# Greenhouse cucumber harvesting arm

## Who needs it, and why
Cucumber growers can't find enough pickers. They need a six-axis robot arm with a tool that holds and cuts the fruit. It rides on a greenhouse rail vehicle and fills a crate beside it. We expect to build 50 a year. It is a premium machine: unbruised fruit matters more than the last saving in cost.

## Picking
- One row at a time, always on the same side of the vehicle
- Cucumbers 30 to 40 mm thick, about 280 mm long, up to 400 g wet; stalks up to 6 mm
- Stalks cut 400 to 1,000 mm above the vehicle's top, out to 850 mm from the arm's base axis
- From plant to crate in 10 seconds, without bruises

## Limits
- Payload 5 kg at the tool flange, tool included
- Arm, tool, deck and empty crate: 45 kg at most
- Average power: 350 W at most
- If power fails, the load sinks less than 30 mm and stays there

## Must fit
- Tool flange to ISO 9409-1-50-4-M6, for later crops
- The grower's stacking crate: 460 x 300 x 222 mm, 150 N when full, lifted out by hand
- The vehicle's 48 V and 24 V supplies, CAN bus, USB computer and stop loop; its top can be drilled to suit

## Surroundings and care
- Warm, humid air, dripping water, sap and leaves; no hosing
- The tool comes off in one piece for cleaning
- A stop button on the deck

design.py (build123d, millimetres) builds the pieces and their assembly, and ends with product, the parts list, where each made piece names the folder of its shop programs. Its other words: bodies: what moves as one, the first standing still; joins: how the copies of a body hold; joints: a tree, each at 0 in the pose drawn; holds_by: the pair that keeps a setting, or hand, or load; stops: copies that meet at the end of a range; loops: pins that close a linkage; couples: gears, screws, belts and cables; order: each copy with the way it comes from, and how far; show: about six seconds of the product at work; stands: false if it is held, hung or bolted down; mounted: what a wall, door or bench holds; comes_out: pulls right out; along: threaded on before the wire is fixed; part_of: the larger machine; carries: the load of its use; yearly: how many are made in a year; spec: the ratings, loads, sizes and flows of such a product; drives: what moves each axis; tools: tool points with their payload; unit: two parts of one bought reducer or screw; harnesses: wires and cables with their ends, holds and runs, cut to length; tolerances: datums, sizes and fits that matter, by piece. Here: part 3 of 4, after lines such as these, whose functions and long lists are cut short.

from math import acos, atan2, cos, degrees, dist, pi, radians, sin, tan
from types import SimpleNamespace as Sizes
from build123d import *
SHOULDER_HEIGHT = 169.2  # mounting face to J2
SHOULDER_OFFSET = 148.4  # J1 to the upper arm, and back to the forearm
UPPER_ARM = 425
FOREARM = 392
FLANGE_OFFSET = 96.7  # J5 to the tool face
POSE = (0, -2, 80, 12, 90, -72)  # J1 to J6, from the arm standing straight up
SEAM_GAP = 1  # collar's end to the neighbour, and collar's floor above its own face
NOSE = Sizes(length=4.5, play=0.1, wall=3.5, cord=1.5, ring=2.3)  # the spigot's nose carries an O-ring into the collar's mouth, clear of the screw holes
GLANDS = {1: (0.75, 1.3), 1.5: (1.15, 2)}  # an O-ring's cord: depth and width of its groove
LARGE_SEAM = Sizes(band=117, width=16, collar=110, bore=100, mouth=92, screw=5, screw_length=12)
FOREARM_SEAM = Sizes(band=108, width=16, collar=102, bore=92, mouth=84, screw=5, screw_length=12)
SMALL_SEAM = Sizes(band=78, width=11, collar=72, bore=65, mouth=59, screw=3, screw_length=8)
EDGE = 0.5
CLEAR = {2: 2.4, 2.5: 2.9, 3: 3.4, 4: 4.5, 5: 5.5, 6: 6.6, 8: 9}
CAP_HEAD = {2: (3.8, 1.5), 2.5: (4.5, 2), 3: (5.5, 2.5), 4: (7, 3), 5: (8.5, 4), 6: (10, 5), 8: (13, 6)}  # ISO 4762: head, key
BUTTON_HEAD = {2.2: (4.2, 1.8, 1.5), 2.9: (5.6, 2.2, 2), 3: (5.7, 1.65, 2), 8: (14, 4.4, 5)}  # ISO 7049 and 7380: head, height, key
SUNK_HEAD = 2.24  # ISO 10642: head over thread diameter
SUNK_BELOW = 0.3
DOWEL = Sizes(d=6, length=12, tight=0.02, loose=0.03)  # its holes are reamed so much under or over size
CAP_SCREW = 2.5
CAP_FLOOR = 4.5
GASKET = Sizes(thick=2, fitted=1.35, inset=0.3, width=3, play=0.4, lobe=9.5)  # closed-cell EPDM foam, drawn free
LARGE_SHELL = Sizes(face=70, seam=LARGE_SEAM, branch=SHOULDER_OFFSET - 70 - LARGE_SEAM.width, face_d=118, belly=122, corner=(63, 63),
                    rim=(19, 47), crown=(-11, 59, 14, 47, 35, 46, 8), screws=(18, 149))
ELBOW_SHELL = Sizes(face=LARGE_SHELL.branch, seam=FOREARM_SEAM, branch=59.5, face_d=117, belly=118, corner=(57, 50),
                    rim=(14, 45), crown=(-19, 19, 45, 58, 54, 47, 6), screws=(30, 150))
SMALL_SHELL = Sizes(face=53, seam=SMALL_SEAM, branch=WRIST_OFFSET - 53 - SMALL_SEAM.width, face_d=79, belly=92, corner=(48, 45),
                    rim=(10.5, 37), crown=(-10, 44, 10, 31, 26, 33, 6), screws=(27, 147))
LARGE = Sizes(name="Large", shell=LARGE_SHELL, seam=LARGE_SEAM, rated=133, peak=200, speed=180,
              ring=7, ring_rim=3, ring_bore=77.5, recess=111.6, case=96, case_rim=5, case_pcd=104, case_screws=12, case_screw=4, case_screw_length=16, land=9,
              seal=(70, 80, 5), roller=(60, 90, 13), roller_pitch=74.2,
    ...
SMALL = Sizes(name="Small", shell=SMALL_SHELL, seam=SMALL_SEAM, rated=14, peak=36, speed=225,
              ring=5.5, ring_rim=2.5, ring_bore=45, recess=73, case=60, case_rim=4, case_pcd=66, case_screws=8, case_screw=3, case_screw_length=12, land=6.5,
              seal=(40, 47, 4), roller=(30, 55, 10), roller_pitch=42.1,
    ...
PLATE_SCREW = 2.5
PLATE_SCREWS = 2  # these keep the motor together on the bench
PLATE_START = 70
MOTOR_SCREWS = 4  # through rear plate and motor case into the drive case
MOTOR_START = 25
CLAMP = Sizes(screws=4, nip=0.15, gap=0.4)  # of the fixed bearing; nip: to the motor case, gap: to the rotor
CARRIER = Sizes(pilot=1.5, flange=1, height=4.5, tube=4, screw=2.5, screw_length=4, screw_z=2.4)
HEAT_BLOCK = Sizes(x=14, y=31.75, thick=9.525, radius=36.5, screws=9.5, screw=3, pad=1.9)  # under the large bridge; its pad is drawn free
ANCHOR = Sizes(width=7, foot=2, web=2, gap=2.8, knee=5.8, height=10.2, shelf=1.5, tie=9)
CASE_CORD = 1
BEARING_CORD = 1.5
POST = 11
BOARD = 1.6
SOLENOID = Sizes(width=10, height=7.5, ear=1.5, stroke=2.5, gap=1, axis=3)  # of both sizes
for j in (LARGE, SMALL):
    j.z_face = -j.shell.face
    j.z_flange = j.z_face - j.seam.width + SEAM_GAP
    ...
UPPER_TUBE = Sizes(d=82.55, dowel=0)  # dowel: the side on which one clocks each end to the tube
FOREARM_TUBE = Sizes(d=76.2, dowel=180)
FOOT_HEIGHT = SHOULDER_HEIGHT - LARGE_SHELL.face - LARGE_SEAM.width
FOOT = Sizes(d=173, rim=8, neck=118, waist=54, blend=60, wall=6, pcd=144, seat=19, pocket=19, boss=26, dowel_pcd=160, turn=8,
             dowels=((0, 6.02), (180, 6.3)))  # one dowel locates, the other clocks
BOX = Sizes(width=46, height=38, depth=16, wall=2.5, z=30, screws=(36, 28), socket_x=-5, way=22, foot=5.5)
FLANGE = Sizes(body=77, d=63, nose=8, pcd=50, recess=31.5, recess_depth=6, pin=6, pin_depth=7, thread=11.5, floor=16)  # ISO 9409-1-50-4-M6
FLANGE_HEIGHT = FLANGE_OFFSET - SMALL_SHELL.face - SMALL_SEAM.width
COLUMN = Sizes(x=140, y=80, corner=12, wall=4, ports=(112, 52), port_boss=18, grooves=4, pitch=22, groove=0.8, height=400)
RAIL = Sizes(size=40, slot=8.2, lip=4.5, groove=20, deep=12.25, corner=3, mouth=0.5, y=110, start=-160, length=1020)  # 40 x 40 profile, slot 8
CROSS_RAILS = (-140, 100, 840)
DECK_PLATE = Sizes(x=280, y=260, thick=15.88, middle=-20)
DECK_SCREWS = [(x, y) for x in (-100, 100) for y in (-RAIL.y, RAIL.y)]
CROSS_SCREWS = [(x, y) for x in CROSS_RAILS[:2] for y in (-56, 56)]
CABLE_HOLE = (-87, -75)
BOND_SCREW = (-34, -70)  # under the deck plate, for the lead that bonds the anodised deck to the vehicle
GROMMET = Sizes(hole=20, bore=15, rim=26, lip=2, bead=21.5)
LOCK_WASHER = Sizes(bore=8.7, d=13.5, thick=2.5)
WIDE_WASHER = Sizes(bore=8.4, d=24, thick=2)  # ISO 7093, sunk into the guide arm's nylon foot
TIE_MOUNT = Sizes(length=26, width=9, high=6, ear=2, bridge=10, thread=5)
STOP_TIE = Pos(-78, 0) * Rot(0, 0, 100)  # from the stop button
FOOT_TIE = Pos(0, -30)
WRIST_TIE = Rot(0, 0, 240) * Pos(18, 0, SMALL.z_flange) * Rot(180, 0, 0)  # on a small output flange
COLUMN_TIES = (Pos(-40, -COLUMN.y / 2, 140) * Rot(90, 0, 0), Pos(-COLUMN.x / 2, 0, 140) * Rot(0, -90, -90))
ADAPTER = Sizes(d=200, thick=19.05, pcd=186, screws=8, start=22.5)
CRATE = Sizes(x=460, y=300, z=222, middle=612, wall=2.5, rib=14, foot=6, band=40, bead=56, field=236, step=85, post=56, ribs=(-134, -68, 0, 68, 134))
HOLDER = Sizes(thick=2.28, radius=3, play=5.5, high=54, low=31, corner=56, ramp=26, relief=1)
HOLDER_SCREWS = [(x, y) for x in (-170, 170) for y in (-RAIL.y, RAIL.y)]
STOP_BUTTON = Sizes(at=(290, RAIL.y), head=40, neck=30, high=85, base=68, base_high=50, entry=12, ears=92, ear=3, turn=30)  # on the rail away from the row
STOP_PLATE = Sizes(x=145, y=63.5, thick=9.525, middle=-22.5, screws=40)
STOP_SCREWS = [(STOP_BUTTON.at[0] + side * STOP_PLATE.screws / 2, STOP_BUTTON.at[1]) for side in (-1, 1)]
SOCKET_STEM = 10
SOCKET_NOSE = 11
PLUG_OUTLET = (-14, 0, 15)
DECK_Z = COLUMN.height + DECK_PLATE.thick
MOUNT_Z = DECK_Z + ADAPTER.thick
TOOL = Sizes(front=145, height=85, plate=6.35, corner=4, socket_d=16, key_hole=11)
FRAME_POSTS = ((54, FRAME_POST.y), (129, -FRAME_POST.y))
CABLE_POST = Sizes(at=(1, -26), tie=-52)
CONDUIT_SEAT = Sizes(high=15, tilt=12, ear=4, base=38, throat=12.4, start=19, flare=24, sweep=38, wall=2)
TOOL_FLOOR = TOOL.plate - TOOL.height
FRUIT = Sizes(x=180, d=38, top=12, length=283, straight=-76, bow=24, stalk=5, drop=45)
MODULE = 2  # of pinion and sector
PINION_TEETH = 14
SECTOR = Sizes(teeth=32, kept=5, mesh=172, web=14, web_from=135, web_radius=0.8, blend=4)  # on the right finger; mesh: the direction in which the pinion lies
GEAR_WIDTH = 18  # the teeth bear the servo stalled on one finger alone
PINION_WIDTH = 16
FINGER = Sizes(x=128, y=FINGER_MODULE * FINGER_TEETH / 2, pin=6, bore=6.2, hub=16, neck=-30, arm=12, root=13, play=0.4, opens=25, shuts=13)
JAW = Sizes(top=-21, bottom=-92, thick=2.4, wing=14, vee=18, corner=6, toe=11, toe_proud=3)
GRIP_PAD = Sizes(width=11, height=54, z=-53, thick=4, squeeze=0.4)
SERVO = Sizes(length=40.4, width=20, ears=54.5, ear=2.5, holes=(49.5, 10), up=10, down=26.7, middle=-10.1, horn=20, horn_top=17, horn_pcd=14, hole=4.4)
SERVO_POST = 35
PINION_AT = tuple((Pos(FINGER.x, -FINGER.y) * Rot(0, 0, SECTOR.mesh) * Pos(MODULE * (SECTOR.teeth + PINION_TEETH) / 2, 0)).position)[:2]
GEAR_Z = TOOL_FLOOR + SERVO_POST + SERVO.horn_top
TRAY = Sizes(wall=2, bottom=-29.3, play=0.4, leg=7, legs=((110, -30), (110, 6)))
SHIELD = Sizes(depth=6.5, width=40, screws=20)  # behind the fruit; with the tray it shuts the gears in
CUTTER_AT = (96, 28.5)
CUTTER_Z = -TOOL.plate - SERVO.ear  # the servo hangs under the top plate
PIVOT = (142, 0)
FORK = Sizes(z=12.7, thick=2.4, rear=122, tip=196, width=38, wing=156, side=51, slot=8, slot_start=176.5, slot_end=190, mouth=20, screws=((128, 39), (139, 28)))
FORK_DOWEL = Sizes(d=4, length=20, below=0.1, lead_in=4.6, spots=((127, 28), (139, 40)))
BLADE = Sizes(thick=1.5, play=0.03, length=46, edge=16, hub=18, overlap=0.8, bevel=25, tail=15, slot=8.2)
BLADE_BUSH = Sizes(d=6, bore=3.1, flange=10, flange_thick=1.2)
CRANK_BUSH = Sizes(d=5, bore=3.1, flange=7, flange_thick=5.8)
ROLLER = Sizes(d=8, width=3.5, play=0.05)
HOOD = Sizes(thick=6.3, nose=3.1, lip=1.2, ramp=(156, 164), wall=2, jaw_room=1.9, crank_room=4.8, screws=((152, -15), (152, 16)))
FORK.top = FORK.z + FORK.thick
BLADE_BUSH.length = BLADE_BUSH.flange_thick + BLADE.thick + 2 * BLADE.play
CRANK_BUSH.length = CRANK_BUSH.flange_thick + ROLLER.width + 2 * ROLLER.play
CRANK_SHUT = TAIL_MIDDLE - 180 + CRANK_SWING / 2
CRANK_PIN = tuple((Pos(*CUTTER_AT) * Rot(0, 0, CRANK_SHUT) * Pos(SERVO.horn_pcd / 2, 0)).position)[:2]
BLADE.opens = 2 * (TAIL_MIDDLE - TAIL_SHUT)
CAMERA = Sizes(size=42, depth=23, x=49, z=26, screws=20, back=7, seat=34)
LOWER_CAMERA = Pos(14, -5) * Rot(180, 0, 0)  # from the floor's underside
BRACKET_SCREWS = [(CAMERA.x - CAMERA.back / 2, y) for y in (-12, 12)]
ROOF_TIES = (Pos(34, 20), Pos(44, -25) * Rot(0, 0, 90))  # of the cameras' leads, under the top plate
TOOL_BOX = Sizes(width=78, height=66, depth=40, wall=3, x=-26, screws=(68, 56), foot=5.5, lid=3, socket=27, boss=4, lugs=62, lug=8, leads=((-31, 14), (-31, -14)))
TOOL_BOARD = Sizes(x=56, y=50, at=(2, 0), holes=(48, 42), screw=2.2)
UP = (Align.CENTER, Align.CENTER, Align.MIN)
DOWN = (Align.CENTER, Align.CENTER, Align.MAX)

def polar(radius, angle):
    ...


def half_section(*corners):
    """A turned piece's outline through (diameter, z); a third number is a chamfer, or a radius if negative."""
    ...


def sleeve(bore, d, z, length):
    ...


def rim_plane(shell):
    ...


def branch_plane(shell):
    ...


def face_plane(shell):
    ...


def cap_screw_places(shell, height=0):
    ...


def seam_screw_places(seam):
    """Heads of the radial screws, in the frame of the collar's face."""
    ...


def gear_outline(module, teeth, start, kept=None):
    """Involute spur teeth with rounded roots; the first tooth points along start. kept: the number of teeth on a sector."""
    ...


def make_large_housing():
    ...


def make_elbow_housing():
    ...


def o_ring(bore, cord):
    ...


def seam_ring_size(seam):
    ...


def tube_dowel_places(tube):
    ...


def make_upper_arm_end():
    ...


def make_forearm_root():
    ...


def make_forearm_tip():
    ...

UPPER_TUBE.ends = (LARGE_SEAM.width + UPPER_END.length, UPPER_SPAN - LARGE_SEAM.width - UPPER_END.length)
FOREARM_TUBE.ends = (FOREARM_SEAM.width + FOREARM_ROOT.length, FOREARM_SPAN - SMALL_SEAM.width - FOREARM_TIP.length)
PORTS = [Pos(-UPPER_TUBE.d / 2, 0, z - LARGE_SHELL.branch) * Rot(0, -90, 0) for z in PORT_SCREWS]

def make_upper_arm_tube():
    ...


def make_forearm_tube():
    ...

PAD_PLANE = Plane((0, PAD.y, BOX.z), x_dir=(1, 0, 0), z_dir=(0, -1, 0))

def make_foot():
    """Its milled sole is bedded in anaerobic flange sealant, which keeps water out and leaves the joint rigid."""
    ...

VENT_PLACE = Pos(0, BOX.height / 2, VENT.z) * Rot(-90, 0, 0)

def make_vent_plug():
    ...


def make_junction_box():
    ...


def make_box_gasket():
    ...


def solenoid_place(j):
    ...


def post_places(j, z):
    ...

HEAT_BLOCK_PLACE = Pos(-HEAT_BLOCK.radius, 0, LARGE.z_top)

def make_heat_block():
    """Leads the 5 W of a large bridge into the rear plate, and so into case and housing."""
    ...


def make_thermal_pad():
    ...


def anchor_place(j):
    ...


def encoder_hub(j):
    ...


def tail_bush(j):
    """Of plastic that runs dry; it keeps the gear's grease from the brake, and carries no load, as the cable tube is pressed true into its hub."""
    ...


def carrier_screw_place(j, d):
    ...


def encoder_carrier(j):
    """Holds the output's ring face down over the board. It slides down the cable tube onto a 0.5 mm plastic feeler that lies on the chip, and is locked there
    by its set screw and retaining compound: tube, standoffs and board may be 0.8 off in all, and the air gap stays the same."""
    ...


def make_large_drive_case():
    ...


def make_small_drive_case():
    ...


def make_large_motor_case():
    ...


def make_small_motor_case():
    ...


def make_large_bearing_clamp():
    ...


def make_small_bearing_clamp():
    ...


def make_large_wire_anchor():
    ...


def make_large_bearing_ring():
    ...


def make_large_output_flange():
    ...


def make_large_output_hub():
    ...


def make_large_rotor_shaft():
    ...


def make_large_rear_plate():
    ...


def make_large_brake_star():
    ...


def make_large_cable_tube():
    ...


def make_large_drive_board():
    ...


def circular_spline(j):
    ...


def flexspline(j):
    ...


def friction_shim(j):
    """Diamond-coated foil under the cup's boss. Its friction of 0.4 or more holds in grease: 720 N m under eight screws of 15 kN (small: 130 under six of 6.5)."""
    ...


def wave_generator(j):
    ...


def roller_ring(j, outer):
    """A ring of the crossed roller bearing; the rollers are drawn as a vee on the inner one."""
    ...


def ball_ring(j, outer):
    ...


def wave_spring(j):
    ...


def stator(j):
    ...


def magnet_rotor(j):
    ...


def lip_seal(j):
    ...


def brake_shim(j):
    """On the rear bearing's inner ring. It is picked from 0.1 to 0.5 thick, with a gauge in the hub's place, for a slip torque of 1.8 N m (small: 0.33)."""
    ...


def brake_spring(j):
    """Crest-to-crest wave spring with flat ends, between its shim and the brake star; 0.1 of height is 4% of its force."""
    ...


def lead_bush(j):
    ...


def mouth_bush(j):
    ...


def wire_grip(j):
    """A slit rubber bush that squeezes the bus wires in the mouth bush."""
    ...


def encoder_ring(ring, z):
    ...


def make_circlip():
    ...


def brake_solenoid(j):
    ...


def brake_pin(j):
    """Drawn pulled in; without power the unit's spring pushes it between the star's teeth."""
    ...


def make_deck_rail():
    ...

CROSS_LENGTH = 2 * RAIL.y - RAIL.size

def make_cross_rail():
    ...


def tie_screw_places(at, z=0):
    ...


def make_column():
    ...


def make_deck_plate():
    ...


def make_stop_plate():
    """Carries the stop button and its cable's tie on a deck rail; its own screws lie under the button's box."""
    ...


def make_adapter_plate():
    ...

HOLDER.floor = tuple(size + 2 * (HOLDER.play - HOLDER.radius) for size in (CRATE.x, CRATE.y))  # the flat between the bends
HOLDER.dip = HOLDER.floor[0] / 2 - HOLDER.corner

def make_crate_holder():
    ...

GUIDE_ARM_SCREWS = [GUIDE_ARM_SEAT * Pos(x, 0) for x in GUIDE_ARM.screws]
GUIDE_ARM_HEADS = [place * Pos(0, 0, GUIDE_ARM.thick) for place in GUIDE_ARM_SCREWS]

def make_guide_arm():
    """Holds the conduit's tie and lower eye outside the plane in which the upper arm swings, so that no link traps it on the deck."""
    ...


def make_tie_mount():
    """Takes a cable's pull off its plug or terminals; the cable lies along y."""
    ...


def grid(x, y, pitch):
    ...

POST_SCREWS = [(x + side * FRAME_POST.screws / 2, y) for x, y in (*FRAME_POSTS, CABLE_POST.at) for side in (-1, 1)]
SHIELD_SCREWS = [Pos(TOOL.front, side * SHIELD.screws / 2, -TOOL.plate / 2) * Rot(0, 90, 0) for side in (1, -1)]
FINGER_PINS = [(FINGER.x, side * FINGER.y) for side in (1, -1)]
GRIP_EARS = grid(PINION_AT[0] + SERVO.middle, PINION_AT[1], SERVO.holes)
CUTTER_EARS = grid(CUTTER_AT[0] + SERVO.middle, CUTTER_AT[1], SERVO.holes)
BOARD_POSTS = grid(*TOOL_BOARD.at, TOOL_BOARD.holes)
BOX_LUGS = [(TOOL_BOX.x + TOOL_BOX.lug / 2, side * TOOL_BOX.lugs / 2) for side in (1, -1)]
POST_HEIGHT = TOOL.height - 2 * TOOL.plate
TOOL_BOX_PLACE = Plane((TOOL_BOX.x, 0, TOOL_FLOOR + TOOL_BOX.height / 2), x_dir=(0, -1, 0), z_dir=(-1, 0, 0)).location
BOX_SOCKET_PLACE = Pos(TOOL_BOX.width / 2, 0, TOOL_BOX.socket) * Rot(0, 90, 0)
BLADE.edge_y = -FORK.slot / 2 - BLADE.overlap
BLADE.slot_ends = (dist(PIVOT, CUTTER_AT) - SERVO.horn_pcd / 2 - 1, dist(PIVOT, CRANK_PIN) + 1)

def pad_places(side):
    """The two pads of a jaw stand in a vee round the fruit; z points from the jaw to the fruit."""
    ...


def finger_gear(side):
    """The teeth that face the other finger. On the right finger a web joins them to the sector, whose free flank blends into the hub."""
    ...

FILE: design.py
def finger(side):
    """A long thin jaw, folded to a shallow vee, on two slim arms that taper from a toothed hub."""
    f, j, low = FINGER, JAW, TOOL_FLOOR + FINGER.play
    reach = FRUIT.d / 2 + GRIP_PAD.thick - GRIP_PAD.squeeze
    x, y, (dx, dy), thick = FRUIT.x - f.x, reach / cos(radians(j.vee)) - f.y, polar(j.wing, j.vee), j.thick / cos(radians(j.vee))
    plan = ((0, -f.root / 2), (x - dx, y - dy), (x, y), (x + dx, y - dy), (x + dx, y - dy + thick), (x, y + thick), (x - dx, y - dy + thick + 2), (0, f.root / 2))
    with BuildPart() as arm:
        with BuildSketch(Plane.XY.offset(j.bottom)):
            Polygon(*[(a, side * b) for a, b in plan[::side]], align=None)
        extrude(amount=j.top - j.bottom)
        with BuildSketch(Plane.XY.offset(j.bottom)), Locations((x, side * (y + thick))):  # the toe pushes leaves aside
            Ellipse(dx / 2, j.toe_proud)
        extrude(amount=j.toe)
        with BuildSketch(Plane.XZ) as flank:
            Polygon((0, low), (x - 2 * dx, low), (x - dx, j.bottom), (x + dx, j.bottom), (x + dx, j.top), (x - dx, j.top), (x - dx - 4, f.neck), (0, f.neck), align=None)
            fillet(flank.vertices().filter_by_position(Axis.X, f.hub, 2 * x), j.corner)
            with Locations((f.hub / 2 + 1, low + f.arm)):
                RectangleRounded(x - dx - f.hub / 2 - 2, f.neck - low - 2 * f.arm, j.corner, align=Align.MIN, mode=Mode.SUBTRACT)
        extrude(amount=f.y, both=True, mode=Mode.INTERSECT)
        with Locations((0, 0, low)):
            Cylinder(f.hub / 2, POST_HEIGHT - 2 * f.play, align=UP)
        extrude(Plane.XY.offset(GEAR_Z) * finger_gear(side), GEAR_WIDTH, dir=(0, 0, 1))
        Hole(f.bore / 2, TOOL.height)
    return arm.part


def make_left_finger():
    return finger(1)


def make_right_finger():
    return finger(-1)


def make_grip_pinion():
    with BuildPart() as pinion:
        extrude(gear_outline(MODULE, PINION_TEETH, SECTOR.mesh - 180), PINION_WIDTH, dir=(0, 0, 1))
        with PolarLocations(SERVO.horn_pcd / 2, 4):
            Hole(CLEAR[3] / 2)
    return pinion.part


def make_grip_pad():
    with BuildPart() as pad:
        with BuildSketch():
            RectangleRounded(GRIP_PAD.height, GRIP_PAD.width, 2)
        extrude(amount=GRIP_PAD.thick)
    return pad.part


def make_tool_board():
    with BuildPart() as board:
        with BuildSketch():
            RectangleRounded(TOOL_BOARD.x, TOOL_BOARD.y, 3)
            with GridLocations(*TOOL_BOARD.holes, 2, 2):
                Circle(2.7 / 2, mode=Mode.SUBTRACT)
        extrude(amount=BOARD)
    return board.part


# ================================================================ other bought parts
def make_servo():
    s = SERVO
    with BuildPart() as case:
        with BuildSketch(Plane.XY.offset(-s.down)):
            with Locations((s.middle, 0)):
                RectangleRounded(s.length, s.width, 1.5)
        extrude(amount=s.down + s.up)
        with Locations((s.middle, 0)):
            Box(s.ears, s.width - 1, s.ear, align=UP)
            with GridLocations(*s.holes, 2, 2):
                Hole(s.hole / 2)
        with Locations((0, 0, s.up)):
            Cylinder(13 / 2, 1.6, align=UP)
            Hole(6 / 2, 8)
    return case.part


def make_servo_output():
    s = SERVO
    with BuildPart() as horn:
        with Locations((0, 0, s.horn_top)):
            Cylinder(5.9 / 2, s.horn_top - s.up + 7.9, align=DOWN)
            Cylinder(s.horn / 2, 4.8, align=DOWN)
            with PolarLocations(s.horn_pcd / 2, 4):
                Hole(3 / 2)
    return horn.part


def make_camera():
    c = CAMERA
    with BuildPart() as body:
        with BuildSketch(Plane.YZ):
            RectangleRounded(c.size, c.size, 5)
        extrude(amount=c.depth)
        with BuildSketch(Plane.YZ.offset(c.depth)):
            RectangleRounded(c.size - 4, c.size - 4, 3)
        extrude(amount=-0.5, mode=Mode.SUBTRACT)
        with Locations(Plane.YZ.offset(c.depth)), GridLocations(18, 0, 2, 1):
            Hole(4, 1.5)  # the two lenses
        with Locations(Plane.YZ), GridLocations(c.screws, 0, 2, 1):
            Hole(3 / 2, 6)
    return body.part


def make_cucumber():
    f, straight, tip = FRUIT, FRUIT.straight, FRUIT.top - FRUIT.length
    with BuildPart() as fruit:
        revolve(half_section((0, straight), (f.d, straight), (f.d, f.top - 28, -40), (f.d - 12, f.top, -9), (f.stalk, f.top), (f.stalk, FORK.top - EDGE), (0, FORK.top - EDGE)), Axis.Z)
        for share, d in ((0, f.d), (0.25, f.d + 1), (0.5, f.d + 1), (0.75, f.d - 1), (1, f.d - 8)):
            with BuildSketch(Plane((0, -f.bow * share ** 1.3, straight + (tip - straight) * share))):
                Circle(d / 2)
        loft()
        fillet(fruit.edges().sort_by(Axis.Z)[0], 10)
    return fruit.part


def make_stop_button():
    s = STOP_BUTTON
    with BuildPart() as button:
        with BuildSketch():
            RectangleRounded(s.base, s.base, 6)
        extrude(amount=s.base_high)
        revolve(half_section((0, s.base_high), (s.neck, s.base_high), (s.neck, s.base_high + 8), (s.head, s.base_high + 8, -1.5), (s.head, s.high, -7), (0, s.high)), Axis.Z)
        with BuildSketch():
            SlotCenterToCenter(s.ears, 8, rotation=s.turn)
        extrude(amount=s.ear)
        with PolarLocations(s.ears / 2, 2, s.turn):
            Hole(CLEAR[3] / 2)
    return button.part


def grommet(g, panel):
    with BuildPart() as bush:
        revolve(half_section((g.bore, -panel - g.lip, g.lip / 4), (g.hole - 1, -panel - g.lip), (g.bead, -panel), (g.hole, -panel), (g.hole, 0), (g.rim, 0),
                             (g.rim, g.lip, -g.lip / 2), (g.bore, g.lip, -0.75 * g.lip)), Axis.Z)
    return bush.part


def make_panel_socket():
    """M12 inlet with an M16 x 1.5 stem. It has the pins, so that the live cable's end is covered."""
    with BuildPart() as socket:
        with BuildSketch():
            RegularPolygon(9, 6, major_radius=False)
        extrude(amount=3)
        Cylinder(TOOL.socket_d / 2, SOCKET_STEM, align=DOWN)
        Cylinder(12 / 2, SOCKET_NOSE, align=UP)
        with Locations((0, 0, SOCKET_NOSE)):
            Hole(8.3 / 2, 7)
            with Locations((0, 0, -7)), PolarLocations(2.5, 4):
                Cylinder(0.5, 6, align=UP)
    return socket.part


def make_socket_nut():
    with BuildPart() as nut:
        with BuildSketch():
            RegularPolygon(9.5, 6, major_radius=False)
            Circle(TOOL.socket_d / 2, mode=Mode.SUBTRACT)
        extrude(amount=3)
    return nut.part


def make_angled_plug():
    """Female M12 plug; its cable leaves toward -x."""
    with BuildPart() as plug:
        revolve(half_section((0, 4), (17, 4, EDGE), (17, 8), (20, 8, -1), (20, PLUG_OUTLET[2] + 9, -6), (0, PLUG_OUTLET[2] + 9)), Axis.Z)
        with Locations(Pos(*PLUG_OUTLET) * Rot(0, 90, 0)):
            Cylinder(6.5, -PLUG_OUTLET[0], align=UP)
        Cylinder(12 / 2, SOCKET_NOSE, align=UP, mode=Mode.SUBTRACT)
    return plug.part


def make_slot_nut():
    with BuildPart() as nut:
        with BuildSketch(Plane.YZ.offset(-8)):
            Polygon((-6.75, 0), (-6.75, -4), (-4.35, -6.4), (4.35, -6.4), (6.75, -4), (6.75, 0), (3.9, 0), (3.9, 1.2), (-3.9, 1.2), (-3.9, 0), align=None)
        extrude(amount=22)
        Hole(8 / 2)
    return nut.part


def make_lock_washer():
    return sleeve(LOCK_WASHER.bore, LOCK_WASHER.d, 0, LOCK_WASHER.thick)


def make_wide_washer():
    return sleeve(WIDE_WASHER.bore, WIDE_WASHER.d, -WIDE_WASHER.thick, WIDE_WASHER.thick)


def make_pivot_nut():
    with BuildPart() as nut:
        with BuildSketch():
            RegularPolygon(5.5 / 2, 6, major_radius=False)
        extrude(amount=2.4)
        Cylinder(5.2 / 2, 4, align=UP)
        Hole(3 / 2)
    return nut.part


def standoff(d, flats, length, stud):
    with BuildPart() as post:
        with BuildSketch():
            RegularPolygon(flats / 2, 6, major_radius=False, rotation=30)
        extrude(amount=length)
        Cylinder(d / 2, stud, align=DOWN)
        with Locations((0, 0, length)):
            Hole(d / 2, 2.4 * d)
    return post.part


def dowel(d, length):
    with BuildPart() as pin:
        Cylinder(d / 2, length, align=UP)
        chamfer(pin.edges().filter_by(GeomType.CIRCLE), d / 10)
    return pin.part


def screw(kind, d, length):
    """A cap, button, countersunk, set or tapping screw; the shank points to -z."""
    if kind == "cap":
        (head, key), high = CAP_HEAD[d], d
        top = ((d, 0), (head, 0), (head, high, d / 10), (0, high))
    elif kind == "sunk":
        head, key, high = SUNK_HEAD * d, round(0.62 * d), 0
        top = ((d, (d - head) / 2), (head, 0), (0, 0))
    elif kind == "set":
        key, high, top = d / 2, 0, ((d, 0), (0, 0))
    else:
        head, high, key = BUTTON_HEAD[d]
        top = ((d, 0), (head, 0), (head, high / 6), (0.8 * head, 0.7 * high), (head / 2, high), (0, high))
    with BuildPart() as fastener:
        revolve(half_section((0, -length), (d, -length, d / 10), *top), Axis.Z)
        with BuildSketch(Plane.XY.offset(high)):
            RegularPolygon(key / 2, 6, major_radius=False)
        extrude(amount=-0.4 * d, mode=Mode.SUBTRACT)
    return fastener.part


# ================================================================ the chain of frames, from the foot to the tool
def beyond(j):
    """From a collar's face to the middle of the joint whose output flange sits in it."""
    return Pos(0, 0, j.seam.width + j.shell.face)


LARGE_BRANCH, ELBOW_BRANCH, SMALL_BRANCH = (branch_plane(shell).location for shell in (LARGE_SHELL, ELBOW_SHELL, SMALL_SHELL))
FOOT_AT = Pos(0, 0, MOUNT_Z) * Rot(0, 0, FOOT.turn)
J1 = Pos(0, 0, MOUNT_Z + SHOULDER_HEIGHT) * Rot(0, 0, 90 + POSE[0])
J2 = J1 * LARGE_BRANCH * beyond(LARGE) * Rot(0, 0, POSE[1])
J3 = J2 * Pos(UPPER_ARM, 0, 0) * Rot(0, 0, 180)
ELBOW = J3 * Pos(0, 0, -SHOULDER_OFFSET) * Rot(0, 0, 180 + POSE[2]) * Rot(180, 0, 0)
J4 = ELBOW * Pos(FOREARM, 0, 0) * Rot(0, 0, 180)
J5 = J4 * Rot(0, 0, -POSE[3]) * (SMALL_BRANCH * beyond(SMALL)).inverse()
J6 = J5 * Rot(0, 0, POSE[4]) * (SMALL_BRANCH * beyond(SMALL)).inverse()
TOOL_AT = J6 * Rot(0, 0, 180 + POSE[5]) * Pos(0, 0, -FLANGE_OFFSET)
JOINTS = (J1, J2, J3, J4, J5, J6)
SIZES = (LARGE, LARGE, LARGE, SMALL, SMALL, SMALL)
# Collars: first those of the three joints of a size, then those of the tubes.
LARGE_SEAMS = (FOOT_AT * Pos(0, 0, FOOT_HEIGHT), J1 * LARGE_BRANCH, ELBOW * face_plane(ELBOW_SHELL).location, J2 * LARGE_BRANCH, J3 * LARGE_BRANCH)
SMALL_SEAMS = (J5 * SMALL_BRANCH, J6 * SMALL_BRANCH, TOOL_AT * Pos(0, 0, FLANGE_HEIGHT), J4 * SMALL_BRANCH)
OUTPUTS = [seam * beyond(j) for seam, j in zip(LARGE_SEAMS[:3] + SMALL_SEAMS[:3], SIZES)]
BOX_AT = FOOT_AT * PAD_PLANE.location
RAIL_AT = Pos(0, 0, COLUMN.height - RAIL.size / 2)

# ================================================================ where each copy sits, on which link, and how it gets there
LINKS = ("frame", "shoulder", "upper arm", "forearm", "wrist 1", "wrist 2", "tool")
AXES = ("base", "shoulder", "elbow", "wrist 1", "wrist 2", "tool roll")
GRIPPED = (1, 2)  # joints with a wire grip: the base's wires are tied in the foot, and none pass the tool roll
LOOPED = (3, 4)  # joints whose wires are tied beyond a loop on the output flange
PLACES, BODIES, JOINS, SCREWS = {}, {"frame": []}, [], {}
SCREW_KINDS = {"cap": ("Cap screw M", "ISO4762 M"), "button": ("Button screw M", "ISO7380 M"), "sunk": ("Countersunk screw M", "ISO10642 M"),
               "set": ("Set screw M", "ISO4026 M"), "tapping": ("Tapping screw ", "TAPPING ")}
ABOVE, BELOW = (0, 0, 1), (0, 0, -1)
OVER = Rot(180, 0, 0)


def point(at, *p):
    return [round(v, 4) for v in (at * Pos(*p)).position]


def way(at, *v):
    return [round(c, 6) for c in (at * Pos(*v)).position - at.position]


def last(piece):
    return f"{piece}-{len(PLACES[piece])}"


def fit(piece, body, places, side=ABOVE, travel=40, join=None):
    """Places copies of a piece on a body, and gives their steps; side is where they come from, in their own frame."""
    steps = []
    for at in places if isinstance(places, list) else [places]:
        PLACES.setdefault(piece, []).append(at)
        BODIES.setdefault(body, []).append(last(piece))
        if join:
            JOINS.append([last(piece), *join])
        if steps and steps[-1]["from"] == way(at, *side):
            steps[-1]["put"].append(last(piece))
        else:
            steps.append({"put": [last(piece)], "from": way(at, *side), "travel": travel})
    return steps


def screws(kind, d, length, body, places, travel=0):
    name = f"{SCREW_KINDS[kind][0]}{d}x{length}"
    SCREWS[name] = (kind, d, length)
    return fit(name, body, places, travel=travel or length + 2)


def together(first, second):
    """The two parts of one bought unit go in at one step."""
    return [{**first[0], "put": first[0]["put"] + second[0]["put"]}]


def group(name, steps, at, side, travel):
    return [{"group": name, "steps": [{"put": steps[0]["put"]}, *steps[1:]]}, {"put": ["@" + name], "from": way(at, *side), "travel": travel}]


def circle(at, pcd, count, z, start=0, turn=Pos()):
    return [at * Pos(*polar(pcd / 2, start + 360 * k / count), z) * turn for k in range(count)]


def spots(at, points, z, turn=Pos()):
    return [at * Pos(x, y, z) * turn for x, y in points]


def seam_screws(seam, at, body):
    return screws("sunk", seam.screw, seam.screw_length, body, [at * place for place in seam_screw_places(seam)])


def o_rings(size, body, *collars):
    return fit(f"{size} seam ring", body, [at * Pos(0, 0, SEAM_GAP - NOSE.ring) for at in collars], BELOW, 10)


def tube_dowels(tube, at, body, *ends):
    """Driven in while the glue is wet."""
    return [step for place, flare in zip(tube_dowel_places(tube), ends) for step in fit("Dowel", body, at * place * Pos(0, 0, -DOWEL.length - 0.1), travel=15, join=(flare, "press"))]

def joint_module(n):
    """Steps that build joint n on the bench. The gear comes first, on a fixture that holds its roller bearing home: the circular spline is meshed in plain view
    with the round cup, clocked true and tightened. The motor is built aside, and its wave generator goes in last, turning slowly. Then the drive goes into its housing."""
    j, at, out, axis = SIZES[n], JOINTS[n], OUTPUTS[n], AXES[n]
    home, output = (LINKS[n + 1], LINKS[n]) if n < 2 else (LINKS[n], LINKS[n + 1])  # J1 and J2 turn round their own outputs
    rotor, name = f"{axis} rotor", lambda piece: f"{j.name} {piece}"
    on = lambda piece, how: (last(name(piece)), how)
    bearing = lambda z, side: together(fit(name("rotor bearing inner ring"), rotor, at * Pos(0, 0, z), side, join=on("rotor shaft", "press")),
                                       fit(name("rotor bearing outer ring"), home, at * Pos(0, 0, z)))
    brake, block, large = at * solenoid_place(j), at * HEAT_BLOCK_PLACE, j is LARGE
    mouth = out * Pos(0, 0, j.z_flange + j.dish) * OVER
    motor = [
        *fit(name("motor case"), home, at),
        *fit(name("stator"), home, at, join=on("motor case", "glue")),
        *group(f"{axis} rotor set", [
            *fit(name("rotor shaft"), rotor, at),
            *fit(name("magnet rotor"), rotor, at, join=on("rotor shaft", "glue")),
            *group(f"{axis} fixed bearing", [*bearing(j.z_front, BELOW), *fit(name("bearing clamp"), home, at)], at, BELOW, 40),
            *bearing(j.z_rear, ABOVE)], at, ABOVE, 70),
        *screws("sunk", j.clamp.screw, j.clamp.screw_length, home, circle(at, j.clamp.pcd, CLAMP.screws, j.z_web + SUNK_BELOW, 0, OVER)),
        *fit(name("wave spring"), home, at),
        *fit(name("rear plate"), home, at),
        *screws("cap", PLATE_SCREW, 8, home, circle(at, j.plate_pcd, PLATE_SCREWS, j.z_top, PLATE_START)),
        *fit(name("lead bush"), home, circle(at, 2 * j.lead_radius, 1, j.z_top, j.lead_angle), join=on("rear plate", "press")),
        *fit(name("wave generator"), rotor, at, BELOW, 30, on("rotor shaft", "press")),
        *fit(name("tail bush"), rotor, at, join=on("rotor shaft", "press")),
        *fit(name("brake shim"), rotor, at),
        *fit(name("brake spring"), rotor, at),
        *fit(name("brake star"), f"{axis} star", at * Pos(0, 0, j.z_star)),
        *fit(name("encoder hub"), rotor, at, join=on("rotor shaft", "press")),
        *(fit("Hub circlip", rotor, at * Pos(0, 0, j.z_clip), travel=10) if large else [])]
    drive = [
        *fit(name("drive case"), home, at),
        *fit(name("case O-ring"), home, at * Pos(0, 0, j.z_case_ring), travel=90),
        *group(f"{axis} gear core", [
            *fit(name("output hub"), output, out),
            *fit(name("hub dowel"), output, circle(out, j.dowel_pcd, 2, j.z_hub - j.dowel[1] / 2), BELOW, join=on("output hub", "press")),
            *fit(name("cable tube"), output, out, travel=60, join=on("output hub", "press")),
            *together(fit(name("crossed roller inner ring"), output, out, BELOW), fit(name("crossed roller outer ring"), home, at)),
            *fit(name("friction shim"), output, out, travel=110),
            *fit(name("flexspline"), output, out, travel=110),
            *screws("cap", j.cup_screw, j.cup_screw_length, output, circle(out, j.cup_pcd, j.hub_screws, j.z_cup + j.cup_boss_height))], at, BELOW, 120),
        *fit(name("circular spline"), home, at, travel=80),
        *screws("cap", j.gear_screw, j.gear_screw_length, home, circle(at, j.gear_pcd, j.gear_screws, j.z_web)),
        *group(f"{axis} motor", motor, at, ABOVE, 80),
        *screws("cap", PLATE_SCREW, j.motor_screw_length, home, circle(at, j.plate_pcd, MOTOR_SCREWS, j.z_top, MOTOR_START)),
        *fit(name("motor encoder ring"), rotor, at, join=on("encoder hub", "glue")),
        *together(fit(f"{j.solenoid.name} solenoid", home, brake), fit(f"{j.solenoid.name} pin", f"{axis} brake pin", brake)),
        *screws("cap", j.solenoid.screw, j.solenoid.screw_length, home, circle(brake, j.solenoid.ears, 2, SOLENOID.ear, 90)),
        *fit("Board standoff", home, [at * place for place in post_places(j, j.z_top)]),
        *([*fit("Heat block", home, block),
           *screws("sunk", HEAT_BLOCK.screw, 14, home, circle(block, HEAT_BLOCK.screws, 2, HEAT_BLOCK.thick - SUNK_BELOW, 90)),
           *fit("Thermal pad", home, block * Pos(0, 0, HEAT_BLOCK.thick), join=(last("Heat block"), "glue"))] if large else []),
        *fit(name("drive board"), home, at * Pos(0, 0, j.z_board)),
        *screws("cap", PLATE_SCREW, 6, home, [at * place for place in post_places(j, j.z_board + BOARD)[:-1]]),
        *group(f"{axis} output encoder", [
            *fit(name("encoder carrier"), output, out),
            *fit(name("output encoder ring"), output, out, BELOW, join=on("encoder carrier", "glue"))], at, ABOVE, 20),
        *screws("set", CARRIER.screw, CARRIER.screw_length, output, out * carrier_screw_place(j, j.tube + 2 * CARRIER.screw_length)),
        *fit(name("wire anchor"), home, at * anchor_place(j)),
        *screws("cap", PLATE_SCREW, 8, home, at * anchor_place(j) * Pos(0, 0, ANCHOR.foot))]
    return [
        *fit(name("housing"), home, at),
        *group(f"{axis} drive", drive, at, BELOW, 130),
        *fit(name("bearing O-ring"), home, at * Pos(0, 0, j.z_roller + GLANDS[BEARING_CORD][0] / 2), BELOW, 20),
        *group(f"{axis} seal ring", [
            *fit(name("bearing ring"), home, at),
            *fit(name("lip seal"), home, at, BELOW, join=on("bearing ring", "press"))], at, BELOW, 30),
        *screws("cap", j.case_screw, j.case_screw_length, home, circle(at, j.case_pcd, j.case_screws, j.z_roller - j.ring_rim, 180 / j.case_screws, OVER)),
        *fit(name("output flange"), output, out, BELOW),
        *screws("cap", j.hub_screw, j.hub_screw_length, output, circle(out, j.hub_pcd, j.hub_screws, j.z_flange + j.dish, 180 / j.hub_screws, OVER)),
        *fit(name("mouth bush"), output, mouth, join=on("output flange", "press")),
        *(fit(name("wire grip"), output, mouth * Pos(0, 0, j.mouth_bush[4]), join=on("mouth bush", "press")) if n in GRIPPED else []),
        *(tie_mounts(output, out * WRIST_TIE) if n in LOOPED else []),
        *o_rings(j.name, output, out * beyond(j).inverse())]


STOP_AT = Pos(*STOP_BUTTON.at, COLUMN.height + STOP_PLATE.thick)
BOND_AT = Pos(*BOND_SCREW, COLUMN.height) * OVER


def tie_mounts(body, *places):
    return [*fit("Tie mount", body, list(places), travel=15), *screws("button", 3, 6, body, [place for at in places for place in tie_screw_places(at, TIE_MOUNT.ear)])]


def deck_steps():
    top, middle, home = COLUMN.height, COLUMN.height - RAIL.size / 2, Pos()
    holder, ends = Pos(CRATE.middle, 0, top), CROSS_RAILS[::2]
    frame = [
        *fit("Deck rail", "frame", Pos(0, RAIL.y, middle)),
        *fit("Cross rail", "frame", [Pos(x, 0, middle) * Rot(90, 0, 0) for x in CROSS_RAILS]),
        *fit("Deck rail", "frame", Pos(0, -RAIL.y, middle), (0, -1, 0)),
        *screws("button", 8, 60, "frame", [Pos(x, side * (RAIL.y + RAIL.size / 2), middle) * Rot(-90 * side, 0, 0) for side in (1, -1) for x in ends])]
    frame[2:2] = [step for x, y in CROSS_SCREWS[::-1] for step in fit("Slot nut", "frame", Pos(x, y, top - RAIL.lip) * Rot(0, 0, -90), (1, 0, 0), CROSS_LENGTH)]
    frame[1:1] = [step for place in GUIDE_ARM_SCREWS[::-1] for step in fit("Slot nut", "frame", Pos(0, -RAIL.lip, middle) * place, (-1, 0, 0), -RAIL.start)]
    frame += [step for x, y in DECK_SCREWS + STOP_SCREWS + [(CRATE.middle + x, y) for x, y in HOLDER_SCREWS] for step in fit("Slot nut", "frame", Pos(x, y, top - RAIL.lip), (1, 0, 0), RAIL.start + RAIL.length + 20 - x)]
    return [
        {"put": fit("Column", "frame", home)[0]["put"]},
        *group("deck", [
            *frame,
            *fit("Deck plate", "frame", Pos(0, 0, top)),
            *fit("Lock washer", "frame", spots(home, DECK_SCREWS + CROSS_SCREWS, DECK_Z)),
            *screws("cap", 8, 30, "frame", spots(home, DECK_SCREWS + CROSS_SCREWS, DECK_Z + LOCK_WASHER.thick))], home, ABOVE, 60),
        *screws("sunk", 8, 35, "frame", spots(home, grid(0, 0, COLUMN.ports), DECK_Z - SUNK_BELOW)),
        *fit("Crate holder", "frame", holder),
        *screws("button", 8, 14, "frame", spots(holder, HOLDER_SCREWS, HOLDER.thick)),
        *fit("Adapter plate", "frame", FOOT_AT * Pos(0, 0, -ADAPTER.thick)),
        *screws("cap", 6, 30, "frame", circle(FOOT_AT, ADAPTER.pcd, ADAPTER.screws, 0, ADAPTER.start)),
        *fit("Dowel", "frame", circle(FOOT_AT, FOOT.dowel_pcd, 2, -7), join=("Adapter plate-1", "press")),
        *fit("Grommet", "frame", Pos(*CABLE_HOLE, DECK_Z), join=("Deck plate-1", "snap")),
        *fit("Guide arm", "frame", RAIL_AT, (0, 1, 0)),
        *fit("Wide washer", "frame", [RAIL_AT * place for place in GUIDE_ARM_HEADS]),
        *screws("button", 8, 25, "frame", [RAIL_AT * place for place in GUIDE_ARM_HEADS]),
        *fit("Stop plate", "frame", Pos(*STOP_BUTTON.at, top)),
        *screws("sunk", 8, 20, "frame", spots(home, STOP_SCREWS, top + STOP_PLATE.thick - SUNK_BELOW)),
        *tie_mounts("frame", STOP_AT * STOP_TIE, *COLUMN_TIES, FOOT_AT * FOOT_TIE),
        *screws("cap", 4, 10, "frame", BOND_AT),
        *fit("Stop button", "frame", STOP_AT),
        *screws("cap", 3, 10, "frame", circle(STOP_AT, STOP_BUTTON.ears, 2, STOP_BUTTON.ear, STOP_BUTTON.turn))]


ARM_SOCKET_AT = BOX_AT * Pos(BOX.socket_x, 0, BOX.depth) * Rot(0, 0, -20)
FOREARM_AT = ELBOW * ELBOW_BRANCH


def arm_steps():
    foot, shoulder, elbow, low, high = LARGE_SEAMS
    wrist_1, wrist_2, flange, tip = SMALL_SEAMS
    return [
        *fit("Foot", "frame", FOOT_AT),
        *screws("cap", 8, 35, "frame", circle(FOOT_AT, FOOT.pcd, 4, FOOT.seat, 45)),
        *fit("Box gasket", "frame", BOX_AT),
        *group("junction box", [
            *fit("Junction box", "frame", BOX_AT),
            *fit("Vent plug", "frame", BOX_AT * VENT_PLACE, travel=8, join=("Junction box-1", "press")),
            *fit("Arm socket", "frame", ARM_SOCKET_AT),
            *fit("Socket nut", "frame", ARM_SOCKET_AT * Pos(0, 0, -BOX.wall) * OVER)], BOX_AT, ABOVE, 30),
        *screws("cap", 3, 16, "frame", spots(BOX_AT, grid(0, 0, BOX.screws), BOX.depth - 5)),
        *group("base joint", joint_module(0), foot, ABOVE, 30),
        *seam_screws(LARGE_SEAM, foot, "frame"),
        *group("shoulder joint", joint_module(1), shoulder, ABOVE, 30),
        *seam_screws(LARGE_SEAM, shoulder, "shoulder"),
        *group("upper arm link", [
            *fit("Upper arm tube", "upper arm", low),
            *fit("Upper arm end", "upper arm", [low, high], BELOW, join=("Upper arm tube-1", "glue")),
            *tube_dowels(UPPER_TUBE, low, "upper arm", "Upper arm end-1", "Upper arm end-2"),
            *o_rings("Large", "upper arm", low, high),
            *screws("button", 3, 4, "upper arm", [low * port for port in PORTS])], low, ABOVE, 30),
        *seam_screws(LARGE_SEAM, low, "upper arm"),
        *group("elbow joint", joint_module(2), high, BELOW, 30),
        *seam_screws(LARGE_SEAM, high, "upper arm"),
        *fit("Elbow housing", "forearm", ELBOW),
        *seam_screws(LARGE_SEAM, elbow, "forearm"),
        *group("forearm link", [
            *fit("Forearm tube", "forearm", FOREARM_AT),
            *fit("Forearm root", "forearm", FOREARM_AT, BELOW, join=("Forearm tube-1", "glue")),
            *fit("Forearm tip", "forearm", tip, BELOW, join=("Forearm tube-1", "glue")),
            *tube_dowels(FOREARM_TUBE, FOREARM_AT, "forearm", "Forearm root-1", "Forearm tip-1"),
            *o_rings("Forearm", "forearm", FOREARM_AT),
            *o_rings("Small", "forearm", tip)], FOREARM_AT, ABOVE, 30),
        *seam_screws(FOREARM_SEAM, FOREARM_AT, "forearm"),
        *group("wrist 1 joint", joint_module(3), tip, BELOW, 30),
        *seam_screws(SMALL_SEAM, tip, "forearm"),
        *group("wrist 2 joint", joint_module(4), wrist_1, BELOW, 30),
        *seam_screws(SMALL_SEAM, wrist_1, "wrist 1"),
        *group("tool roll joint", joint_module(5), wrist_2, BELOW, 30),
        *seam_screws(SMALL_SEAM, wrist_2, "wrist 2"),
        *fit("Tool flange", "tool", TOOL_AT, BELOW),
        *seam_screws(SMALL_SEAM, flange, "tool")]


def cover_steps():
    """Rubber bands stretched over the seams, then the caps on their gaskets."""
    bands = (("Large band", "frame", LARGE_SEAMS[0], "Foot-1"), ("Large band", "shoulder", LARGE_SEAMS[1], "Large housing-1"),
             ("Large band", "upper arm", LARGE_SEAMS[3], "Large housing-2"), ("Large band", "upper arm", LARGE_SEAMS[4], "Large housing-3"),
             ("Elbow band", "forearm", LARGE_SEAMS[2], "Elbow housing-1"), ("Forearm band", "forearm", FOREARM_AT, "Elbow housing-1"),
             ("Small band", "forearm", SMALL_SEAMS[3], "Small housing-1"), ("Small band", "wrist 1", SMALL_SEAMS[0], "Small housing-2"),
             ("Small band", "wrist 2", SMALL_SEAMS[1], "Small housing-3"), ("Small band", "tool", SMALL_SEAMS[2], "Tool flange-1"))
    steps = [{"put": fit(piece, body, at, join=(collar, "press"))[0]["put"], "in_place": "opened"} for piece, body, at, collar in bands]  # closed rings, drawn over the limb, that grip by their stretch
    for piece, shell, seats in (("Large cap", LARGE_SHELL, ((J1, "shoulder"), (J2, "upper arm"), (J3, "upper arm"))), ("Elbow cap", ELBOW_SHELL, ((ELBOW, "forearm"),)),
                                ("Small cap", SMALL_SHELL, ((J4, "forearm"), (J5, "wrist 1"), (J6, "wrist 2")))):
        heads = cap_screw_places(shell, CAP_FLOOR)
        for at, body in seats:
            steps += fit(piece.replace("cap", "gasket"), body, at * rim_plane(shell).location, travel=60)
            steps += fit("Guide cap" if at is J3 else piece, body, at, tuple(rim_plane(shell).z_dir), 60) + screws("cap", CAP_SCREW, 8, body, [at * head for head in heads])
    return steps


TOOL_BOX_AT = TOOL_AT * TOOL_BOX_PLACE
TOOL_SOCKET_AT = TOOL_BOX_AT * BOX_SOCKET_PLACE * Rot(0, 0, -90)
CONDUIT_AT = TOOL_AT * Pos(*CABLE_POST.at, CABLE_POST.tie) * Rot(90, 0, 0) * Pos(0, 0, TOOL.plate / 2)
FLOOR_AT = TOOL_AT * Pos(0, 0, -TOOL.height)
GRIP_SERVO_AT = TOOL_AT * Pos(*PINION_AT, TOOL_FLOOR + SERVO_POST)
CUT_SERVO_AT = TOOL_AT * Pos(*CUTTER_AT, CUTTER_Z)


def camera_steps(at):
    """at: on the outer face of the plate that carries it."""
    return [
        *fit("Camera bracket", "tool", at),
        *screws("tapping", 2.9, 13, "tool", spots(at, BRACKET_SCREWS, -TOOL.plate, OVER)),
        *fit("Camera", "tool", at * Pos(CAMERA.x, 0, CAMERA.z)),
        *screws("button", 3, 12, "tool", circle(at * Pos(CAMERA.x - CAMERA.back, 0, CAMERA.z) * Rot(0, -90, 0), CAMERA.screws, 2, 0, 90))]


def tool_floor_steps():
    at, box, board = TOOL_AT, TOOL_BOX_AT, TOOL_BOX.wall + TOOL_BOX.boss
    return [
        *fit("Tool bottom plate", "tool", FLOOR_AT),
        *camera_steps(FLOOR_AT * LOWER_CAMERA),
        *fit("Servo standoff", "tool", spots(at, GRIP_EARS, TOOL_FLOOR)),
        *together(fit("Servo", "tool", GRIP_SERVO_AT), fit("Servo output", "pinion", GRIP_SERVO_AT)),
        *screws("cap", 4, 10, "tool", spots(at, GRIP_EARS, TOOL_FLOOR + SERVO_POST + SERVO.ear)),
        *fit("Gear tray", "tool", at),
        *fit("Grip pinion", "pinion", at * Pos(*PINION_AT, GEAR_Z)),
        *screws("cap", 3, 20, "pinion", circle(at * Pos(*PINION_AT, 0), SERVO.horn_pcd, 4, GEAR_Z + PINION_WIDTH)),
        *group("board box", [
            *fit("Tool box", "tool", box),
            *fit("Lead grommet", "tool", spots(box, TOOL_BOX.leads, 0, OVER), join=("Tool box-1", "snap")),
            *fit("Tool board", "tool", box * Pos(*TOOL_BOARD.at, board) * Rot(0, 0, 180)),
            *screws("tapping", TOOL_BOARD.screw, 6.5, "tool", spots(box, BOARD_POSTS, board + BOARD)),
            *fit("Tool socket", "tool", TOOL_SOCKET_AT),
            {"put": fit("Socket nut", "tool", TOOL_SOCKET_AT * Pos(0, 0, -TOOL_BOX.wall) * OVER)[0]["put"], "path": [way(box, -SOCKET_STEM, 0, 0), way(box, 0, 0, TOOL_BOX.depth)]}], at, ABOVE, 20),
        *screws("tapping", 2.9, 13, "tool", spots(FLOOR_AT, [*BOX_LUGS, *TRAY.legs], 0, OVER))]


def tool_steps():
    """The tool is built upside down on the bench, tested, and bolted to the flange whole."""
    at, upright = TOOL_AT, Rot(90, 0, 0)
    pivot, crank, lid = at * Pos(*PIVOT, FORK.top), at * Pos(*CRANK_PIN, CUTTER_Z + SERVO.horn_top), TOOL_BOX_AT * Pos(0, 0, TOOL_BOX.depth)
    steps = [
        *fit("Tool top plate", "tool", at * Pos(0, 0, -TOOL.plate)),
        *fit("Tool pilot", "tool", at, join=("Tool top plate-1", "press")),
        *fit("Dowel", "tool", at * Pos(FLANGE.pcd / 2, 0, -TOOL.plate), join=("Tool top plate-1", "press")),
        *fit("Fork dowel", "tool", spots(at, FORK_DOWEL.spots, FORK.top - FORK_DOWEL.below - FORK_DOWEL.length), join=("Tool top plate-1", "press")),
        *fit("Finger pin", "tool", spots(at, FINGER_PINS, -TOOL.height), BELOW, join=("Tool top plate-1", "press")),
        *tie_mounts("tool", *[at * Pos(0, 0, -TOOL.plate) * place * OVER for place in ROOF_TIES]),
        *together(fit("Servo", "tool", CUT_SERVO_AT, BELOW), fit("Servo output", "crank", CUT_SERVO_AT * Rot(0, 0, CRANK_SHUT))),
        *screws("cap", 4, 8, "tool", spots(at, CUTTER_EARS, CUTTER_Z, OVER)),
        *fit("Frame post", "tool", spots(at, FRAME_POSTS, -TOOL.height / 2, upright), (0, -1, 0)),
        *fit("Cable post", "tool", spots(at, [CABLE_POST.at], -TOOL.height / 2, upright), (0, -1, 0)),
        *screws("sunk", 3, 12, "tool", spots(at, POST_SCREWS, -SUNK_BELOW)),
        *fit("Crank bush", "crank", crank),
        *fit("Crank roller", "crank", crank * Pos(0, 0, CRANK_BUSH.flange_thick + ROLLER.play)),
        *screws("button", 3, 14, "crank", crank * Pos(0, 0, CRANK_BUSH.length)),
        *camera_steps(at)]
    for piece, side in (("Left finger", 1), ("Right finger", -1)):
        steps += group(piece.lower() + " set", [
            *fit(piece, piece.lower(), at * Pos(FINGER.x, side * FINGER.y, 0)),
            *fit("Grip pad", piece.lower(), [at * place for place in pad_places(side)], travel=5, join=(last(piece), "glue"))], at, BELOW, 90)
    steps += [
        *group("tool floor", tool_floor_steps(), at, BELOW, 90),
        *screws("button", 3, 12, "tool", spots(FLOOR_AT, POST_SCREWS, 0, OVER)),
        {"put": fit("Gear shield", "tool", at)[0]["put"], "path": [way(at, FINGER.hub / 2, 0, 0), way(at, 0, 2 * SHIELD.width, 0)]},
        *screws("button", 3, 12, "tool", [at * place * Pos(0, 0, SHIELD.depth) for place in SHIELD_SCREWS]),
        *fit("Conduit holder", "tool", CONDUIT_AT, travel=30),
        *screws("button", 3, 10, "tool", tie_screw_places(CONDUIT_AT, CONDUIT_SEAT.ear)),
        *fit("Tool box gasket", "tool", lid),
        *fit("Tool box lid", "tool", lid),
        *screws("tapping", 2.9, 13, "tool", spots(lid, grid(0, 0, TOOL_BOX.screws), GASKET.fitted + TOOL_BOX.lid)),
        *fit("Cutter block", "tool", at),
        *group("shears", [
            *fit("Stalk fork", "tool", at * Pos(0, 0, FORK.z)),
            *fit("Blade", "blade", pivot * Pos(0, 0, BLADE.play)),
            *fit("Blade bush", "tool", pivot * Pos(0, 0, BLADE_BUSH.length) * OVER, BELOW),
            *screws("button", 3, 10, "tool", pivot * Pos(0, 0, BLADE_BUSH.length)),
            *fit("Pivot nut", "tool", pivot * Pos(0, 0, -FORK.thick) * OVER)], at, ABOVE, 20),
        *screws("cap", 4, 25, "tool", spots(at, FORK.screws, FORK.top)),
        *fit("Blade hood", "tool", at * Pos(0, 0, FORK.top)),
        *screws("button", 3, 10, "tool", spots(at, HOOD.screws, FORK.top + HOOD.thick))]
    return [*group("picking tool", steps, at, BELOW, 60), *screws("cap", 6, 16, "tool", circle(at, FLANGE.pcd, 4, -TOOL.plate, 45, OVER), TOOL.height + 20)]


def finish_steps():
    return [
        *fit("Arm plug", "frame", ARM_SOCKET_AT, travel=15),
        *fit("Tool plug", "tool", TOOL_SOCKET_AT, travel=15),
        *fit("Crate", "frame", Pos(CRATE.middle, 0, COLUMN.height + HOLDER.thick), travel=70, join=("Crate holder-1", "rests")),
        {"put": fit("Cucumber", "fruit", TOOL_AT * Pos(FRUIT.x, 0, 0))[0]["put"], "path": [[0, 0, -110], [0, -300, 0]]}]


ORDER = [*deck_steps(), *arm_steps(), *cover_steps(), *tool_steps(), *finish_steps()]


def copies(piece, shape=None):
    shape = shape or screw(*SCREWS[piece])
    return [at * shape for at in PLACES[piece]]


if __name__ == "__main__":
    assembly = Compound(children=[
        *copies("Deck rail", make_deck_rail()),  # Deck rail
        *copies("Cross rail", make_cross_rail()),  # Cross rail
        *copies("Slot nut", make_slot_nut()),  # Slot nut
        *copies("Column", make_column()),  # Column
        *copies("Deck plate", make_deck_plate()),  # Deck plate
        *copies("Lock washer", make_lock_washer()),  # Lock washer
        *copies("Wide washer", make_wide_washer()),  # Wide washer
        *copies("Crate holder", make_crate_holder()),  # Crate holder
        *copies("Adapter plate", make_adapter_plate()),  # Adapter plate
        *copies("Stop plate", make_stop_plate()),  # Stop plate
        *copies("Dowel", dowel(DOWEL.d, DOWEL.length)),  # Dowel
        *copies("Grommet", grommet(GROMMET, DECK_PLATE.thick)),  # Grommet
        *copies("Guide arm", make_guide_arm()),  # Guide arm
        *copies("Tie mount", make_tie_mount()),  # Tie mount
        *copies("Stop button", make_stop_button()),  # Stop button
        *copies("Foot", make_foot()),  # Foot
        *copies("Box gasket", make_box_gasket()),  # Box gasket
        *copies("Junction box", make_junction_box()),  # Junction box
        *copies("Arm socket", make_panel_socket()),  # Arm socket
        *copies("Vent plug", make_vent_plug()),  # Vent plug
        *copies("Socket nut", make_socket_nut()),  # Socket nut
        *copies("Large drive case", make_large_drive_case()),  # Large drive case
        *copies("Large case O-ring", o_ring(LARGE.case - 2 * CASE_CORD, CASE_CORD)),  # Large case O-ring
        *copies("Large bearing O-ring", o_ring(LARGE.roller[1], BEARING_CORD)),  # Large bearing O-ring
        *copies("Large motor case", make_large_motor_case()),  # Large motor case
        *copies("Large bearing clamp", make_large_bearing_clamp()),  # Large bearing clamp
        *copies("Large stator", stator(LARGE)),  # Large stator
        *copies("Large rotor shaft", make_large_rotor_shaft()),  # Large rotor shaft
        *copies("Large magnet rotor", magnet_rotor(LARGE)),  # Large magnet rotor
        *copies("Large rotor bearing inner ring", ball_ring(LARGE, False)),  # Large rotor bearing inner ring
        *copies("Large rotor bearing outer ring", ball_ring(LARGE, True)),  # Large rotor bearing outer ring
        *copies("Large wave spring", wave_spring(LARGE)),  # Large wave spring
        *copies("Large rear plate", make_large_rear_plate()),  # Large rear plate
        *copies("Large lead bush", lead_bush(LARGE)),  # Large lead bush
        *copies("Large circular spline", circular_spline(LARGE)),  # Large circular spline
        *copies("Large wave generator", wave_generator(LARGE)),  # Large wave generator
        *copies("Large tail bush", tail_bush(LARGE)),  # Large tail bush
        *copies("Large brake shim", brake_shim(LARGE)),  # Large brake shim
        *copies("Large brake spring", brake_spring(LARGE)),  # Large brake spring
        *copies("Large brake star", make_large_brake_star()),  # Large brake star
        *copies("Large encoder hub", encoder_hub(LARGE)),  # Large encoder hub
        *copies("Hub circlip", make_circlip()),  # Hub circlip
        *copies("Large output hub", make_large_output_hub()),  # Large output hub
        *copies("Large hub dowel", dowel(*LARGE.dowel)),  # Large hub dowel
        *copies("Large crossed roller inner ring", roller_ring(LARGE, False)),  # Large crossed roller inner ring
        *copies("Large crossed roller outer ring", roller_ring(LARGE, True)),  # Large crossed roller outer ring
        *copies("Large friction shim", friction_shim(LARGE)),  # Large friction shim
        *copies("Large flexspline", flexspline(LARGE)),  # Large flexspline
        *copies("Large cable tube", make_large_cable_tube()),  # Large cable tube
        *copies("Large encoder carrier", encoder_carrier(LARGE)),  # Large encoder carrier
        *copies("Large motor encoder ring", encoder_ring(LARGE.motor_ring, LARGE.z_motor_ring)),  # Large motor encoder ring
        *copies("Large output encoder ring", encoder_ring(LARGE.output_ring, LARGE.z_output_ring)),  # Large output encoder ring
        *copies("Large brake solenoid", brake_solenoid(LARGE)),  # Large brake solenoid
        *copies("Large brake pin", brake_pin(LARGE)),  # Large brake pin
        *copies("Brake solenoid", brake_solenoid(SMALL)),  # Brake solenoid
        *copies("Brake pin", brake_pin(SMALL)),  # Brake pin
        *copies("Board standoff", standoff(PLATE_SCREW, 5, POST, 4)),  # Board standoff
        *copies("Large drive board", make_large_drive_board()),  # Large drive board
        *copies("Heat block", make_heat_block()),  # Heat block
        *copies("Thermal pad", make_thermal_pad()),  # Thermal pad
        *copies("Large wire anchor", make_large_wire_anchor()),  # Large wire anchor
        *copies("Large housing", make_large_housing()),  # Large housing
        *copies("Large bearing ring", make_large_bearing_ring()),  # Large bearing ring
        *copies("Large lip seal", lip_seal(LARGE)),  # Large lip seal
        *copies("Large output flange", make_large_output_flange()),  # Large output flange
        *copies("Large mouth bush", mouth_bush(LARGE)),  # Large mouth bush
        *copies("Large wire grip", wire_grip(LARGE)),  # Large wire grip
        *copies("Large seam ring", o_ring(*seam_ring_size(LARGE_SEAM))),  # Large seam ring
        *copies("Upper arm tube", make_upper_arm_tube()),  # Upper arm tube

        *copies("Upper arm end", make_upper_arm_end()),  # Upper arm end
        *copies("Elbow housing", make_elbow_housing()),  # Elbow housing
        *copies("Forearm tube", make_forearm_tube()),  # Forearm tube
        *copies("Forearm root", make_forearm_root()),  # Forearm root
        *copies("Forearm tip", make_forearm_tip()),  # Forearm tip
        *copies("Forearm seam ring", o_ring(*seam_ring_size(FOREARM_SEAM))),  # Forearm seam ring
        *copies("Small seam ring", o_ring(*seam_ring_size(SMALL_SEAM))),  # Small seam ring
        *copies("Small drive case", make_small_drive_case()),  # Small drive case
        *copies("Small case O-ring", o_ring(SMALL.case - 2 * CASE_CORD, CASE_CORD)),  # Small case O-ring
        *copies("Small bearing O-ring", o_ring(SMALL.roller[1], BEARING_CORD)),  # Small bearing O-ring
        *copies("Small motor case", make_small_motor_case()),  # Small motor case
        *copies("Small bearing clamp", make_small_bearing_clamp()),  # Small bearing clamp
        *copies("Small stator", stator(SMALL)),  # Small stator
